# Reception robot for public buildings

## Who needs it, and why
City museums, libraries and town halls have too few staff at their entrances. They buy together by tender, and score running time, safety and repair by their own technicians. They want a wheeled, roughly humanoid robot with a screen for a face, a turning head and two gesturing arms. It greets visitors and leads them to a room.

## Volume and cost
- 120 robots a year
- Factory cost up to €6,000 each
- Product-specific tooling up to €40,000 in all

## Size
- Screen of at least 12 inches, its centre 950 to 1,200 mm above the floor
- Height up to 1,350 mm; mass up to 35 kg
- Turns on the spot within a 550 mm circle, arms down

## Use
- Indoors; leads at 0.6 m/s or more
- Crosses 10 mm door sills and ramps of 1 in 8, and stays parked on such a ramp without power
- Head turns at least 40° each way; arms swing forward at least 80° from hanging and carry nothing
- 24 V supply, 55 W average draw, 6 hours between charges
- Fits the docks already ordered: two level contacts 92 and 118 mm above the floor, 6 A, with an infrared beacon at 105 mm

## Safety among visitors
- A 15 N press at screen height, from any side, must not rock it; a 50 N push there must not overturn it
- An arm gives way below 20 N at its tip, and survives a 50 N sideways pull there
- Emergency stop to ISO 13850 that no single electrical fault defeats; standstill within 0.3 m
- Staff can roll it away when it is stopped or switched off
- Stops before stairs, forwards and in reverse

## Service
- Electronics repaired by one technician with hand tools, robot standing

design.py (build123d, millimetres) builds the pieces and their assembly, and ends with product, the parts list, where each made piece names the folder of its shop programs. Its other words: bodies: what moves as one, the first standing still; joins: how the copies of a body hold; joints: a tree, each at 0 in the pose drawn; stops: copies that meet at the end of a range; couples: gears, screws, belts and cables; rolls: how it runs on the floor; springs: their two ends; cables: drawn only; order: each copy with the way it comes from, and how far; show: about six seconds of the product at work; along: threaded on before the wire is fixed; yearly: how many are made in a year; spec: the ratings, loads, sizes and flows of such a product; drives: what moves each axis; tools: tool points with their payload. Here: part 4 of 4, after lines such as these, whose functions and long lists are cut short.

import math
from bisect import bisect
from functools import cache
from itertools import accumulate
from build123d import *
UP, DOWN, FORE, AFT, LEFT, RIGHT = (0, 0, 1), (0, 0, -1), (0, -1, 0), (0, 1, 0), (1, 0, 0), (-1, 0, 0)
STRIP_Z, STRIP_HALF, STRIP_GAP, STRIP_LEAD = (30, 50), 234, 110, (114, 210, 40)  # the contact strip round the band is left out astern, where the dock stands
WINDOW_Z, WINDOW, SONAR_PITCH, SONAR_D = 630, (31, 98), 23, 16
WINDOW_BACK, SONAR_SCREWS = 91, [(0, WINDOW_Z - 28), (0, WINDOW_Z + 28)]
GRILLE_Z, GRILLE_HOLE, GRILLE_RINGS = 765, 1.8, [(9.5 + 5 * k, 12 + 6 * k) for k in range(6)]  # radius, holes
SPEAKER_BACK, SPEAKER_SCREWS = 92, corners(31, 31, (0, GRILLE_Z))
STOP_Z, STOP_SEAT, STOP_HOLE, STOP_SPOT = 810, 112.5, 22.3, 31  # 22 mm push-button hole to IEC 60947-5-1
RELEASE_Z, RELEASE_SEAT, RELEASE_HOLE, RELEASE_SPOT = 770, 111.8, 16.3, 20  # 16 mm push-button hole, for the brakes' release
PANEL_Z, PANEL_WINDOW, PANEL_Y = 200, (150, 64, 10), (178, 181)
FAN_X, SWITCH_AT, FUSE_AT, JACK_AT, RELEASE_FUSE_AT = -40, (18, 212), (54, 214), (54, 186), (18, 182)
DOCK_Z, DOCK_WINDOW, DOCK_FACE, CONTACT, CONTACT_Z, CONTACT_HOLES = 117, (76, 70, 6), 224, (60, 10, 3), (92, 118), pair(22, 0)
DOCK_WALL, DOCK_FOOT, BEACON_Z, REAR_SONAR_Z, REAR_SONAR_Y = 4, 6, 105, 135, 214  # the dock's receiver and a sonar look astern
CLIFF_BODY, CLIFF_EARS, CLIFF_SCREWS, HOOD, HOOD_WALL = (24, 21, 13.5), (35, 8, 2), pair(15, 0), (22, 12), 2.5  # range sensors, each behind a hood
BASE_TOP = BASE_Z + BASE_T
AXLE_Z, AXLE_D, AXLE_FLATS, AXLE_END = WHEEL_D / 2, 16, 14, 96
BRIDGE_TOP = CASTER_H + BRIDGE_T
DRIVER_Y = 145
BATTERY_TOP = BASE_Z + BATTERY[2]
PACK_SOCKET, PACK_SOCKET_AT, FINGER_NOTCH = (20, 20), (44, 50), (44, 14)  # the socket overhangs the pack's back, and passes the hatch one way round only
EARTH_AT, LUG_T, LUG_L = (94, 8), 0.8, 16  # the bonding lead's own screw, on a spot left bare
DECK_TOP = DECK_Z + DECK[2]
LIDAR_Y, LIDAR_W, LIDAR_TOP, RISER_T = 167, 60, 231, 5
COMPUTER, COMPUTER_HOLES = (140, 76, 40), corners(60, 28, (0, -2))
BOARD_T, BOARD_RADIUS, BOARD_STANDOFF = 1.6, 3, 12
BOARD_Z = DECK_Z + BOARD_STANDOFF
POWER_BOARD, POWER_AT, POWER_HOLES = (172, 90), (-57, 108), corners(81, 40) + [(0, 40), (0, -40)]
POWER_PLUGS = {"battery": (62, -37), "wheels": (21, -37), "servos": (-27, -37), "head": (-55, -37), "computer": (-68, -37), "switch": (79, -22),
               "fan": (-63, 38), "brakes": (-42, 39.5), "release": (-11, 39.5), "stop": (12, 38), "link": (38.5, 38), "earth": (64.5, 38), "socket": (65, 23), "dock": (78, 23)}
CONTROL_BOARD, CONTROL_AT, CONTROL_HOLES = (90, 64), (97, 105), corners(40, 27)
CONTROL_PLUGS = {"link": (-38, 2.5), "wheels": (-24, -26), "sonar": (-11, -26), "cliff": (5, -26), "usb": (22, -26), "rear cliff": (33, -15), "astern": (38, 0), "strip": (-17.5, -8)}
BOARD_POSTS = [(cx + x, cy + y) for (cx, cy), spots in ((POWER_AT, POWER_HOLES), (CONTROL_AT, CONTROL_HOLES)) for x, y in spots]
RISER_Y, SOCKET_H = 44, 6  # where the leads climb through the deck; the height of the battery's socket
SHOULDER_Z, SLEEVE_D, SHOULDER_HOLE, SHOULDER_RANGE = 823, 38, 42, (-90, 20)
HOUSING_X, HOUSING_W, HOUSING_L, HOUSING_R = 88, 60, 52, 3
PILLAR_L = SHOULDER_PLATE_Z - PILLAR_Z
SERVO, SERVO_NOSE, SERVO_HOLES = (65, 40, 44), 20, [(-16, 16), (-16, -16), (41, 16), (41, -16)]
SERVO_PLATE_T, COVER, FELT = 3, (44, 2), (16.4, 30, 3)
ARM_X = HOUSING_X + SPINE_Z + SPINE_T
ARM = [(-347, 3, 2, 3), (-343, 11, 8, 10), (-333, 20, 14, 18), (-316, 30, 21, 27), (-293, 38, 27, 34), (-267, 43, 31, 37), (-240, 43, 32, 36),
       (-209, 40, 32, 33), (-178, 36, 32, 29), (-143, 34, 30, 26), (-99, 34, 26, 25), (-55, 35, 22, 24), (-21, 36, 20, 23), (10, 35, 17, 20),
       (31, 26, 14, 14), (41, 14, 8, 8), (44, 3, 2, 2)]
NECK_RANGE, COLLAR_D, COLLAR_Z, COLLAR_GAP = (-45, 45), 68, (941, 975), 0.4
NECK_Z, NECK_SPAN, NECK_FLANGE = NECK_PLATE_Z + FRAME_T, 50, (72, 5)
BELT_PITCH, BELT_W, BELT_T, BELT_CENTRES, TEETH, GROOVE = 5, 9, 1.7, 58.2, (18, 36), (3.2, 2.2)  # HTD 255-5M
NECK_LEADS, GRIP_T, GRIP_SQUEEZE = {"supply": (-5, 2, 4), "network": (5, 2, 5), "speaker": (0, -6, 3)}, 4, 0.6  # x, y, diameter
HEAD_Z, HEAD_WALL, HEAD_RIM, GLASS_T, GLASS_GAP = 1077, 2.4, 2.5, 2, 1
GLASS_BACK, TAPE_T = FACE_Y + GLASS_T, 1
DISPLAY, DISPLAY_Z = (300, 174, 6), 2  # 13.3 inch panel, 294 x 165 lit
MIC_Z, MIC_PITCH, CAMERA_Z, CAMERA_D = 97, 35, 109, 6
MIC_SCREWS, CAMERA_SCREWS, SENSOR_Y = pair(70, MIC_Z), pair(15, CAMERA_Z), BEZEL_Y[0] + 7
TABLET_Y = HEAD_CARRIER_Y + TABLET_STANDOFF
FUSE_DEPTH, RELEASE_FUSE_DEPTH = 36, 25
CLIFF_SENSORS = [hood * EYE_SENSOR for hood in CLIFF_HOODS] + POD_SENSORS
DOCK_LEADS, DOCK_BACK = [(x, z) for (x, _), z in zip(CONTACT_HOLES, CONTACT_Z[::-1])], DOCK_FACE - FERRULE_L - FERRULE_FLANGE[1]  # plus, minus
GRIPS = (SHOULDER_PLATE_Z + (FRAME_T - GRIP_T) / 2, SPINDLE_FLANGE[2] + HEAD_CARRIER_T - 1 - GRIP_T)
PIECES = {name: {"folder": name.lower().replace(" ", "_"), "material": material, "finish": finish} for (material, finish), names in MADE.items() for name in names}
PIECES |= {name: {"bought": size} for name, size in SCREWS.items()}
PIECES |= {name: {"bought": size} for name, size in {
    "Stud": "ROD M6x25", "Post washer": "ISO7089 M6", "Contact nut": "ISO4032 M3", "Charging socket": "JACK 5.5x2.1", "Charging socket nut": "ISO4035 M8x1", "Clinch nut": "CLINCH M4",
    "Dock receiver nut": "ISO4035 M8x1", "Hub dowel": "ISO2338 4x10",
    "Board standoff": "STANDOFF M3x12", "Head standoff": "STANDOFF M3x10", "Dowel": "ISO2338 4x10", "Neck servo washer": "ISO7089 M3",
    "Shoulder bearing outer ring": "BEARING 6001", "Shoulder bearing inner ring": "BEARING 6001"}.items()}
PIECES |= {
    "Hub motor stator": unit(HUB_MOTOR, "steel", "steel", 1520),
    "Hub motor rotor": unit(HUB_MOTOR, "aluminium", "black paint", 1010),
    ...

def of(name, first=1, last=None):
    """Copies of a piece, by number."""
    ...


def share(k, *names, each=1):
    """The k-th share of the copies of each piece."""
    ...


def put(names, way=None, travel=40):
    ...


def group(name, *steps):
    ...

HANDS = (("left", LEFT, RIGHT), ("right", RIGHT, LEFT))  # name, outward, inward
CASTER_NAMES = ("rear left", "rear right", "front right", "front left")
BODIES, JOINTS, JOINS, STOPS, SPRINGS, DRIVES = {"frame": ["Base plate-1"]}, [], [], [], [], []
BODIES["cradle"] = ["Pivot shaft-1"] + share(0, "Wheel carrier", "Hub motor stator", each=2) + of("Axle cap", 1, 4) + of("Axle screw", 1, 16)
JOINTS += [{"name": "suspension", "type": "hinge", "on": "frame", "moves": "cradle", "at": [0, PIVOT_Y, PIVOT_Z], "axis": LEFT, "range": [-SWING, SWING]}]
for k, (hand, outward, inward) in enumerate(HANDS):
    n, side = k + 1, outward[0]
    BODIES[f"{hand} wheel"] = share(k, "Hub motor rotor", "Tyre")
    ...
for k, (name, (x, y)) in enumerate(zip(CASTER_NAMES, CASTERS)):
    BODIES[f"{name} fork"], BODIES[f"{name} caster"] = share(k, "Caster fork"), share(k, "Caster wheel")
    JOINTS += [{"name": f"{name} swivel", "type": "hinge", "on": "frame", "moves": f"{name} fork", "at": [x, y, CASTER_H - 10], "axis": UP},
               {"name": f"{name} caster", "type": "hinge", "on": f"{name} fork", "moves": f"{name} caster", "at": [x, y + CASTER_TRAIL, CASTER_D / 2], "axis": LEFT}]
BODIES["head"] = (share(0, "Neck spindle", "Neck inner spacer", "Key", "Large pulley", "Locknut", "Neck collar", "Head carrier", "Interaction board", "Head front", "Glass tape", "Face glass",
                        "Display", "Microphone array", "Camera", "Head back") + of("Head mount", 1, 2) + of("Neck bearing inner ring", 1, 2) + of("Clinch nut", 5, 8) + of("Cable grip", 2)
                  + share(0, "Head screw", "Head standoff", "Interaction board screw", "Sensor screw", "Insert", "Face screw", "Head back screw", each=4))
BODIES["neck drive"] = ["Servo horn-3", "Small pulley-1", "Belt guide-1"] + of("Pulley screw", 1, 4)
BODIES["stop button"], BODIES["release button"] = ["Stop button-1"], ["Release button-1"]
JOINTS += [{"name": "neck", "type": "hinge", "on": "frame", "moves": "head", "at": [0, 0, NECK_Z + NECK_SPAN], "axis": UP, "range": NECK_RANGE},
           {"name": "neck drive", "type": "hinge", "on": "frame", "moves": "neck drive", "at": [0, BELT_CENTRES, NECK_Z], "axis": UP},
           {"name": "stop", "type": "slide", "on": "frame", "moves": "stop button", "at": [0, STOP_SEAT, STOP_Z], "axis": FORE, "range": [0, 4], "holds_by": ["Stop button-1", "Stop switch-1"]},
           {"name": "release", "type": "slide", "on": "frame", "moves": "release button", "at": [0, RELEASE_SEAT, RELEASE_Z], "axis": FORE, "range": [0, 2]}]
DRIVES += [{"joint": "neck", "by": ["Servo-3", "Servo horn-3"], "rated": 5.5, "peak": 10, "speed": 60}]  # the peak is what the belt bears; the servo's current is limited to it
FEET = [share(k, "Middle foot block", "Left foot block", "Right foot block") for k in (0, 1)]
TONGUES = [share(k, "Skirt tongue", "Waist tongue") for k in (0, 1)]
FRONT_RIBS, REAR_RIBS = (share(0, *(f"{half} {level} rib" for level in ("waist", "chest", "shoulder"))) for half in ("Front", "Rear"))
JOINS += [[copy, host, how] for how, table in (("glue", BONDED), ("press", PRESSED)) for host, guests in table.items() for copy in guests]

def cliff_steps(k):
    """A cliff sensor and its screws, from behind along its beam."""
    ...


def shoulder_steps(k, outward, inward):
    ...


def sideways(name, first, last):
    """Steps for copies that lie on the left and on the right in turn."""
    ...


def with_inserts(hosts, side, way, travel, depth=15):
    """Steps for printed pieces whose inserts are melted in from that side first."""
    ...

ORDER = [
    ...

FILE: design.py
    group("contacts", put("Contact block-1"), put(of("Charging contact", 1, 2), AFT), put(of("Contact screw", 1, 4), AFT, 20),
          put(of("Contact sleeve", 1, 4), FORE, 90), put(of("Dock terminal", 1, 2), FORE, 90), put(of("Contact washer", 1, 4), FORE, 90),
          put(of("Contact nut", 1, 4), FORE, 90), put("Dock receiver-1", AFT), put("Dock receiver nut-1", FORE, 90),
          put(["Ultrasonic board-2", *of("Transducer", 3, 4)], FORE, 90), put(of("Sensor screw", 7, 8), FORE, 90)),
    put("@contacts", UP, 100), put(of("Contact block screw", 1, 2), UP, 60),
    group("deck", put("Deck-1"), put(of("Board standoff", 1, len(BOARD_POSTS)) + of("Clinch nut", 9, 12), DOWN, 15), put(share(0, "Power edge guard", "Bus edge guard", "Dock edge guard"), UP, 15),
          put("Lidar riser-1", UP), put("Lidar-1", FORE, 80), put(of("Lidar screw", 1, 4), DOWN, 20),
          group("computer", put("Navigation computer-1"), put("Computer plate-1", DOWN), put(of("Computer screw", 1, 4), DOWN, 15)),
          put("@computer", UP, 90), put(of("Computer plate screw", 1, 4), UP, 60),
          group("service panel", put("Service panel-1"), put("Fan-1", FORE), put(of("Fan screw", 1, 4), FORE), put(share(0, "Main switch", "Fuse holder", "Release fuse holder", "Charging socket"), AFT, 80),
                put(share(0, "Main switch nut", "Charging socket nut") + of("Fuse holder nut", 1, 2), FORE, 50)),
          put("@service panel", UP, 90), put(of("Panel screw", 1, 2), DOWN, 20)),
    put("@deck", UP), put(of("Standoff screw", 5, 8), UP), put(["Power board-1", "Control board-1"], UP, 90), put(of("Board screw", 1, len(BOARD_POSTS)), UP, 15),
    put(of("Stud", 1, 4), UP, 20), put(of("Torso post", 1, 4), UP),
    group("torso frame", put("Foot plate-1"), put(of("Pillar", 1, 2), UP), put(of("Pillar screw", 1, 4), DOWN, 20),
          put(of("Slot nut", 1, 4), UP, PILLAR_L), *(put(of("Slot nut", i, i + 1), UP, PILLAR_L) for i in (5, 7, 9, 11)),
          *sideways("Gusset", 1, 2), put(of("Slot screw", 1, 2), LEFT), put(of("Slot screw", 3, 4), RIGHT), put(of("Gusset screw", 1, 4), UP, 90),
          *(step for i in range(1, 5) for step in (group(f"bracket {i}", put(of("Shell bracket", i)), put(of("Clinch nut", i), FORE, 10)), put(f"@bracket {i}", (LEFT, RIGHT)[(i - 1) % 2]))),
          *sideways("Bracket screw", 1, 8),
          put("Shoulder plate-1", UP), put(of("Pillar screw", 5, 8), UP, 20)),
    put("@torso frame", UP), put(of("Foot screw", 1, 4), UP, 20), put(["Grommet-1", "Cable grip-1"], UP, 15),
    *(step for k, (hand, outward, inward) in enumerate(HANDS) for step in (group(f"{hand} shoulder unit", *shoulder_steps(k, outward, inward)), put(f"@{hand} shoulder unit", outward, 110))),
    put(of("Housing screw", 1, 4), DOWN, 20),
    group("neck unit", put("Neck plate-1"), put(["Dowel-5", "Neck stop pin-1"], UP, 20),
          group("neck bearings", put("Neck housing-1"), put(share(1, "Neck bearing outer ring", "Neck bearing inner ring"), DOWN, 60),
                put(["Neck outer spacer-1", "Neck inner spacer-1"], DOWN, 60), put(share(0, "Neck bearing outer ring", "Neck bearing inner ring"), DOWN, 20)),
          put("@neck bearings", UP), put(of("Neck screw", 1, 4), UP, 60), put("Neck spindle-1", UP, 90), put("Key-1", LEFT, 10), put("Large pulley-1", DOWN), put("Locknut-1", DOWN, 20),
          put(["Servo-3", "Servo horn-3"], UP, 20), put(of("Neck servo washer", 1, 4), DOWN, 30), put(of("Neck servo screw", 1, 4), DOWN, 30),
          put("Small pulley-1", DOWN, 30), put("Belt-1", DOWN, 30),
          put("Belt guide-1", DOWN, 20), put(of("Pulley screw", 1, 4), DOWN, 30)),
    put("@neck unit", UP), put(of("Housing screw", 5, 8), UP, 20),
    put(["Neck collar-1", "Cable grip-2"], UP), group("head carrier", put("Head carrier-1"), put(of("Head standoff", 1, 4) + of("Clinch nut", 5, 8), FORE, 15)), put("@head carrier", UP, 20),
    put(of("Head screw", 1, 4), UP, 20), put("Interaction board-1", AFT), put(of("Interaction board screw", 1, 4), AFT, 20),
    group("face", put("Head front-1"), put(of("Insert", 1, 4), AFT, 50), put("Glass tape-1", FORE, 20), group("screen", put("Face glass-1"), put("Display-1", AFT, 20)), put("@screen", FORE, 20),
          put(["Microphone array-1", "Camera-1"], AFT, 50), put(of("Sensor screw", 1, 4), AFT, 50)),
    put("@face", FORE, 60), put(of("Face screw", 1, 4), AFT, 50),
    group("back of the head", put("Head back-1"), put(of("Head mount", 1, 2), FORE, 60)), put("@back of the head", AFT, 90), put(of("Head back screw", 1, 4), AFT, 90),
    put("Battery-1", DOWN, 100), put("Battery tray-1", DOWN), put(of("Tray screw", 1, 4), DOWN, 15),
    *with_inserts(FEET[0], DOWN, FORE, 130), *with_inserts(FEET[1], DOWN, AFT, 130),
    group("bottom band", put("Bottom band-1"), put("Contact strip-1", DOWN, 30)), put("@bottom band", DOWN, 60), put(of("Band screw", 1, 12), DOWN, 20),
    group("front cover", put("Front shell-1"), put("Slot liner-1", FORE, 170), put("Slot roof-1", FORE, 170), put(["Waist window-1", "Speaker ring-1"], AFT, 130),
          *(step for k in (0, 1) for step in (group(f"cliff hood {k + 1}", put(share(k, "Cliff hood")), *cliff_steps(k)), {"put": [f"@cliff hood {k + 1}"], "path": [[0, 0, 4], [0, 180, 0]]})),
          put(["Ultrasonic board-1", *of("Transducer", 1, 2)], AFT, 130), put(of("Sensor screw", 5, 6), AFT, 20), put("Speaker-1", AFT, 130), put(of("Speaker screw", 1, 4), AFT, 50),
          *with_inserts(FRONT_RIBS, AFT, AFT, 130), put(TONGUES[0], AFT, 30)),
    put("@front cover", FORE, 260), put(of("Front shell screw", 1, 4), AFT), put(of("Skirt screw", 1, 2), FORE, 20),
    group("rear cover", put("Rear shell-1"), *with_inserts(REAR_RIBS, AFT, FORE, 130, 110), put(TONGUES[1], FORE, 30),
          group("cliff pod", put("Cliff pod-1"), *cliff_steps(2), *cliff_steps(3)), put("@cliff pod", FORE, 200),
          put(["Stop switch-1", "Stop button-1"], AFT, 50), put(["Release switch-1", "Release button-1"], AFT, 50), put(["Stop switch nut-1", "Release switch nut-1"], FORE, 50)),
    put("@rear cover", AFT, 260), put(of("Rear shell screw", 1, 6), AFT, 130), put(of("Skirt screw", 3, 4), AFT, 20),
]


def cable(d, colour, *route):
    """A cable along corner points, bent at each to 3.3 diameters. A body's name holds for the points that follow it."""
    body, bodies, points, through = "frame", [], [], []
    for step in route:
        if isinstance(step, str):
            body = step
        else:
            bodies.append(body)
            points.append(Vector(step))
    ways = [(b - a).normalized() for a, b in zip(points, points[1:])]
    for body, point, arriving, leaving in zip(bodies, points, ways[:1] + ways, ways + ways[-1:]):
        reach = 3.3 * d * math.tan(math.radians(arriving.get_angle(leaving)) / 2)
        ends = [(point - arriving * reach, arriving), (point + leaving * reach, leaving)] if reach > 0.1 else [(point, leaving)]
        through += [[body, [round(c, 2) for c in place], [round(c, 4) for c in way]] for place, way in ends]
    return {"d": d, "finish": f"{colour} rubber", "through": through}


def upward(x, y, *heights):
    return [(x, y, z) for z in heights]


def plug(board_at, spot, rise, aside=(0, 0)):
    """From a plug on a board straight up to that height."""
    return upward(*(sum(c) for c in zip(board_at, spot, aside)), BOARD_Z + BOARD_T, rise)


def power(name, rise, dx=0, dy=0):
    return plug(POWER_AT, POWER_PLUGS[name], rise, (dx, dy))


def control(name, rise, dx=0, dy=0):
    return plug(CONTROL_AT, CONTROL_PLUGS[name], rise, (dx, dy))


def from_pack(pin, z, bight, riser, rise):
    """Out of the battery's plug, round a slack loop that lets the pack out of the hatch still plugged in, and up through the deck."""
    x, y = PACK_SOCKET_AT[0] + pin, PACK_SOCKET_AT[1]
    return [*upward(x, y, PACK_TOP, z), (x, bight, z), (riser, bight, z), *upward(riser, RISER_Y, z, rise)]


def to_driver(x, y, terminal):
    """Down through the deck, over the battery and into the wheel driver."""
    return [*upward(x, y, 200, 128), *upward(terminal, -66, 128, DRIVER_Z), (terminal, DRIVER_FACE, DRIVER_Z)]


def to_head(colour, lead, route, socket):
    """Over to the middle and up the hollow spindle, where the lead twists between its two grips, and into the interaction board."""
    x, y, d = NECK_LEADS[lead]
    return cable(d, colour, *route, *upward(x, y, route[-1][2], GRIPS[0] + GRIP_T), "head", *upward(x, y, GRIPS[1], COLLAR_Z[1] + 15), *upward(socket, SOCKET_Y, HEAD_Z - 56, HEAD_Z - 35))


def from_dock(k):
    """Out of a contact's ring terminal, and round toward the front."""
    (x, z), y = DOCK_LEADS[k], DOCK_BACK - 2.2
    mouth, corner = (x - math.copysign(reach, x) for reach in (LUG_L, LUG_L + 11))
    return [(mouth, y, z), (corner, y, z), (corner, y - 35, z)]


def from_cliff(k):
    """Straight back out of a cliff sensor's socket."""
    return [tuple((CLIFF_SENSORS[k] * Pos(0, 0, -CLIFF_BODY[2] - back)).position) for back in (0, 14)]


XT60_PIN, PACK_TOP, SOCKET_Y = 3.6, BATTERY_TOP + SOCKET_H, TABLET_Y + 6
DRIVER_FACE, DRIVER_Z, PORT_Z = 31 - DRIVER_Y, BRIDGE_TOP + 11, DECK_TOP + 18
COMPUTER_END, TAB_Y = COMPUTER[0] / 2 + 3, PANEL_Y[1] - 26
BUS_FACE, BUS_X, BUS_Z, BUS_GAP = SERVO[0] - SERVO_NOSE + 4, HOUSING_X - SERVO_PLATE_T - SERVO[2] + 9, NECK_Z + SERVO[2] - 9, 5.5

# Rails
#   24 V   battery, 20 Ah, 30 A and 45 A peak; through the slow 30 A fuse to the power board (4 mm2, XT60). The loads' peaks add up to 31 A
#   24 V   motor rail, 29 A peak, through the 30 A relays K1 and K2 in series. K1 closes first; the 5 A relay K3 charges the rail through 10 ohms, and opens again once K2 has closed
#   24 V   2.4 A, behind a 5 A fuse on the power board and the main switch, for the relays' coils and the three converters
#   24 V   0.6 A for the brakes' release, straight from the battery through a 2 A fuse of its own
#   12 V   3 A, converter U1: interaction board with display, camera, microphones and amplifier (2.1 A)
#   12 V   3 A, converter U2: navigation computer, lidar and fan (1.6 A)
#   5 V    3 A, converter U3: control board, ultrasonic, cliff and dock sensors (0.5 A)
#   29.4 V charging, 6 A from the dock contacts or 4 A from the socket, through diodes and a 10 A fuse to the battery's one lead: 5 hours on the dock, switched on
# Loads
#   hub motors, with Hall sensors, encoders and brakes: the wheel driver's two channels and brake terminals, one cable each through the axle; the driver takes
#       the motor rail (4 mm2, XT60; 21 A with both wheels at 8 N m and full speed) and an RS-485 lead from the control board
#   brakes, 0.3 A each: fed from the power board through two diodes, one from the driver's brake output and one from the release button, so that neither feeds the other.
#       The driver opens them at their full voltage for 0.3 s, then holds them at half of it, whatever the battery's charge: 3.6 W for both
#   three servos, each with its own driver and encoder, 8 A peak in all: one four-core chain of motor rail and RS-485 (1 mm2, VH 10 A)
#       behind a 10 A fuse of its own, power board to neck to left to right shoulder
#   stop button: four cores; one contact feeds the coil of K1, the other those of K2 and K3, so either alone cuts the rail. The control board reads both contacts and the rail,
#       and switches the coils' returns: it finds a welded relay at each start, and closes the relays again only after a reset on the screen
#   dock contacts and socket: the control board reads both, ends the docking move on contact, and doesn't drive with the cord in
#   lidar: network and 12 V from the computer's sensor port; front and rear ultrasonic sensors, four cliff sensors and the dock's receiver: leads to the control board
#   contact strip: two cores to the control board, which opens the relay coils' returns on a touch; the strip's end resistor shows a broken lead
#   fan: two wires to the power board
#   display with touch, camera, microphones, speaker: one lead each to the interaction board, whose supply and network pass the neck
#   no two sockets of a board take the same plug; each RS-485 pair passes a TVS array at its socket on the control board
# Braking
#   the casters stay down to 2 m/s2, and the controller starts and stops at 1 m/s2. When the motor rail drops (stop button, main switch, fuse, flat battery) the wheels' brakes close: they slide at 1.9 N m,
#   which stops the robot from 0.7 m/s in 0.15 m with all casters down, and hold 2.2 N m; the tyres' grip holds a slope of 1 in 6. Down the ramps marked on its map the controller keeps to 0.2 m/s. The head stays, and a raised arm sinks slowly against its servo's gears
#   while the release button is held, the brakes are open and the robot can be wheeled, also when it is stopped or switched off or its main fuse has blown. At a tenth of its charge
#   the controller parks and turns both 12 V converters off, which leaves the rest for the release
#   the cliff sensors meet the floor at least 465 ahead of the casters and 420 astern of them, outside the wheels' tracks; a stop from 0.7 m/s takes 280 with 50 ms of delay.
#   A range 150 over the floor's, or none, counts as an edge
#   on a level floor the controller holds the standing wheels with 15 N at most, so that a steady push rolls the robot before a caster lifts (22 N on the screen, 31 N from the side)
CABLES = [
    cable(4, "red", *from_pack(XT60_PIN, 125, 112, 6, FUSE_AT[1]), (78, 112, FUSE_AT[1]), (78, 160, FUSE_AT[1]), (FUSE_AT[0] + 5, 160, FUSE_AT[1])),  # battery to fuse
    cable(4, "red", (FUSE_AT[0], PANEL_Y[1] - FUSE_DEPTH, FUSE_AT[1]), (FUSE_AT[0], 118, FUSE_AT[1]), *power("battery", FUSE_AT[1], XT60_PIN)[::-1]),  # fuse to board
    cable(4, "black", *from_pack(-XT60_PIN, 132, 104, -10, 200), *power("battery", 200, -XT60_PIN)[::-1]),  # battery minus
    *(cable(2.5, "red", (SWITCH_AT[0], TAB_Y, SWITCH_AT[1] + tab), (SWITCH_AT[0], 144, SWITCH_AT[1] + tab), (SWITCH_AT[0], 115, PANEL_Z + tab), *power("switch", PANEL_Z + tab, dy=pin)[::-1])
      for tab, pin in ((4, -2.5), (-4, 2.5))),  # main switch
    cable(1.6, "red", (FUSE_AT[0] - 5, 160, FUSE_AT[1]), *upward(36, 160, FUSE_AT[1], RELEASE_FUSE_AT[1]), (RELEASE_FUSE_AT[0] + 5, 160, RELEASE_FUSE_AT[1])),  # battery's side of the fuse to the release's fuse
    cable(1.6, "red", *((RELEASE_FUSE_AT[0], y, RELEASE_FUSE_AT[1]) for y in (PANEL_Y[1] - RELEASE_FUSE_DEPTH, 149)), (12, 137, 198), (-52, 137, 198),
          *power("release", 198, 2.5)[::-1]),  # release's fuse to board
    *(cable(1.6, "orange", *power("release", 221 - side, pin), *upward(10 + side, 10, 221 - side, 680), *upward(2 * side, 66, 730, RELEASE_Z), (2 * side, RELEASE_SEAT - 24, RELEASE_Z))
      for pin, side in ((-2.5, -1.25), (0, 1.25))),  # release button, out and back
    cable(3.5, "orange", *power("brakes", 200), *to_driver(-64, RISER_Y, -22)),  # brakes, three cores
    cable(2.5, "green", *power("earth", 191), *upward(25, 50, 191, 142), *upward(84, 42, 142, 60),
          (EARTH_AT[0], 36, BASE_TOP + 2.2), (EARTH_AT[0], EARTH_AT[1] + LUG_L, BASE_TOP + 2.2)),  # bonds the base plate to the circuit's ground
    cable(3, "red", *from_dock(0), *upward(44, 132, CONTACT_Z[1], 187), *power("dock", 187, 2.5)[::-1]),  # dock plus
    cable(3, "black", *from_dock(1), *upward(38, 125, 100, 191), *power("dock", 191, -2.5)[::-1]),  # dock minus
    cable(4, "black", (JACK_AT[0], PANEL_Y[1] - 13, JACK_AT[1]), (JACK_AT[0], 146, JACK_AT[1]), *power("socket", JACK_AT[1])[::-1]),  # charging socket, two cores
    cable(3, "grey", (0, DOCK_FACE - 20, BEACON_Z), (0, 170, BEACON_Z), *upward(45, 124, BEACON_Z, 197), *control("astern", 197, dy=-4)[::-1]),  # dock receiver
    cable(3, "grey", (0, REAR_SONAR_Y - 8, REAR_SONAR_Z), (0, 149, REAR_SONAR_Z), (49, 149, REAR_SONAR_Z), *upward(49, 128, REAR_SONAR_Z, 203), *control("astern", 203, dy=3)[::-1]),  # rear ultrasonic sensor
    cable(3, "grey", *from_cliff(0), (84, -64, 243), (84, 40, 243), *control("cliff", 243, 3)[::-1]),  # left cliff sensor
    cable(3, "grey", *from_cliff(1), (-84, -64, 243), (-84, 62, 243), (40, 62, 243), *control("cliff", 238, -3)[::-1]),  # right cliff sensor
    *(cable(3, "grey", *from_cliff(k), (x, 96, z), *control("rear cliff", z - 30, pin)[::-1]) for k, x, z, pin in ((2, 45, 306, 4), (3, -20, 296, -4))),  # rear cliff sensors
    cable(4, "red", *power("wheels", 200, -XT60_PIN), *to_driver(-54, RISER_Y, -16)),  # motor rail
    cable(4, "black", *power("wheels", 200, XT60_PIN), *to_driver(-46, RISER_Y, -6)),  # motor rail return
    cable(4, "grey", *control("wheels", 200), *to_driver(63, 50, 12)),  # wheel bus
    cable(2.5, "grey", STRIP_LEAD, *upward(114, 195, STRIP_LEAD[2], 100), (84, 150, 100), *upward(78, 54, 100, 184), *control("strip", 184)[::-1]),  # contact strip, two cores
    *(cable(7, "black", "cradle", (side * (AXLE_END + 6), 0, AXLE_Z), (side * 77, 0, AXLE_Z), (side * 77, -66, 80),
            "frame", (side * 29, -88, DRIVER_Z), (side * 29, DRIVER_FACE, DRIVER_Z)) for side in (1, -1)),  # hub motors with their brakes
    cable(6, "grey", *power("link", 226), *control("link", 226)[::-1]),  # link, fourteen cores
    cable(4, "black", *power("computer", 192), (-92, 48, 192), (-92, 0, PORT_Z), (-COMPUTER_END, 0, PORT_Z)),  # computer's supply, two cores
    *(cable(1.6, colour, *power("fan", 190, pin), (-90, 164, PANEL_Z - pin), (FAN_X - 30, 164, PANEL_Z - pin)) for colour, pin in (("red", -1.25), ("black", 1.25))),  # fan
    cable(5, "blue", (0, LIDAR_W / 2 + 8 - LIDAR_Y, DECK_TOP + RISER_T + 19), (0, -100, DECK_TOP + RISER_T + 19), (14, -70, PORT_Z), (14, -COMPUTER[1] / 2 - 5, PORT_Z)),  # lidar
    cable(4, "grey", (COMPUTER_END, 12, PORT_Z), *upward(95, 12, PORT_Z, 204), *control("usb", 204)[::-1]),  # USB
    cable(4, "grey", *control("sonar", 228), *upward(0, -13, 228, WINDOW_Z), (0, 8 - WINDOW_BACK, WINDOW_Z)),  # ultrasonic sensor
    cable(4, "yellow", *power("stop", 216), *upward(-10, 10, 216, 735), *upward(0, 50, 775, STOP_Z), (0, STOP_SEAT - 32, STOP_Z)),  # stop button, four cores
    cable(5, "black", *power("servos", 226), *upward(0, 13, 226, 720), *upward(79, BELT_CENTRES + BUS_GAP, 790, BUS_Z), (BUS_FACE, BELT_CENTRES + BUS_GAP, BUS_Z)),  # neck servo
    cable(5, "black", (BUS_FACE, BELT_CENTRES - BUS_GAP, BUS_Z), (71, BELT_CENTRES - BUS_GAP, BUS_Z), *upward(BUS_X, -70, 880, SHOULDER_Z + BUS_GAP),
          (BUS_X, -BUS_FACE, SHOULDER_Z + BUS_GAP)),  # neck servo to left shoulder
    cable(5, "black", *((x, y, SHOULDER_Z - BUS_GAP) for x, y in ((BUS_X, -BUS_FACE), (BUS_X, -70), (-BUS_X, -70), (-BUS_X, -BUS_FACE)))),  # left to right shoulder
    to_head("black", "supply", power("head", 207), -25),  # head's supply, two cores
    to_head("blue", "network", [(COMPUTER_END, -10, PORT_Z), *upward(95, -10, PORT_Z, 210)], 30),  # network
    to_head("black", "speaker", [(0, 16 - SPEAKER_BACK, GRILLE_Z - 27)], -6),  # speaker, two cores

    *(cable(3, "black", "head", (x, y, HEAD_Z + z), *upward(x, SOCKET_Y - 1, HEAD_Z + z, HEAD_Z + socket))
      for x, y, z, socket in ((10, GLASS_BACK + DISPLAY[2], -56, -35), (36, SENSOR_Y + 6, MIC_Z, 55), (0, SENSOR_Y + 6, CAMERA_Z, 55))),  # display, microphones, camera
]

product = {
    "name": "Reception robot",
    "yearly": 120,
    "pieces": PIECES,
    "bodies": BODIES,
    "joins": JOINS,
    "joints": JOINTS,
    "stops": STOPS,
    "springs": SPRINGS,
    "couples": [{"follows": "neck drive", "drive": "neck", "between": ["Small pulley-1", "Large pulley-1"], "belt": "Belt-1"}],
    "drives": DRIVES,
    "tools": [{"on": f"Forearm outer-{k + 1}", "at": [outward[0] * ARM_X, 0, SHOULDER_Z + ARM[0][0]], "payload_kg": 0} for k, (_, outward, _) in enumerate(HANDS)],
    "rolls": {"along": FORE, "wheels": [["left wheel", "Tyre-1"], ["right wheel", "Tyre-2"], *([f"{name} caster", f"Caster wheel-{k + 1}"] for k, name in enumerate(CASTER_NAMES))]},
    "cables": CABLES,
    "order": ORDER,
    "show": [{"move": {"roll": 450}, "seconds": 1.5},
             {"move": {"neck": 40, "left shoulder": -85}, "seconds": 1.4},
             {"move": {"neck": -40, "left shoulder": 15, "right shoulder": -85}, "seconds": 1.7},
             {"move": {"neck": 0, "left shoulder": 0, "right shoulder": 0, "roll": 0}, "seconds": 1.6}],
    "spec": {"size": [468, 462, 1200], "grams": 30000, "volts": 24, "watts": 55, "run_hours": 6},
}
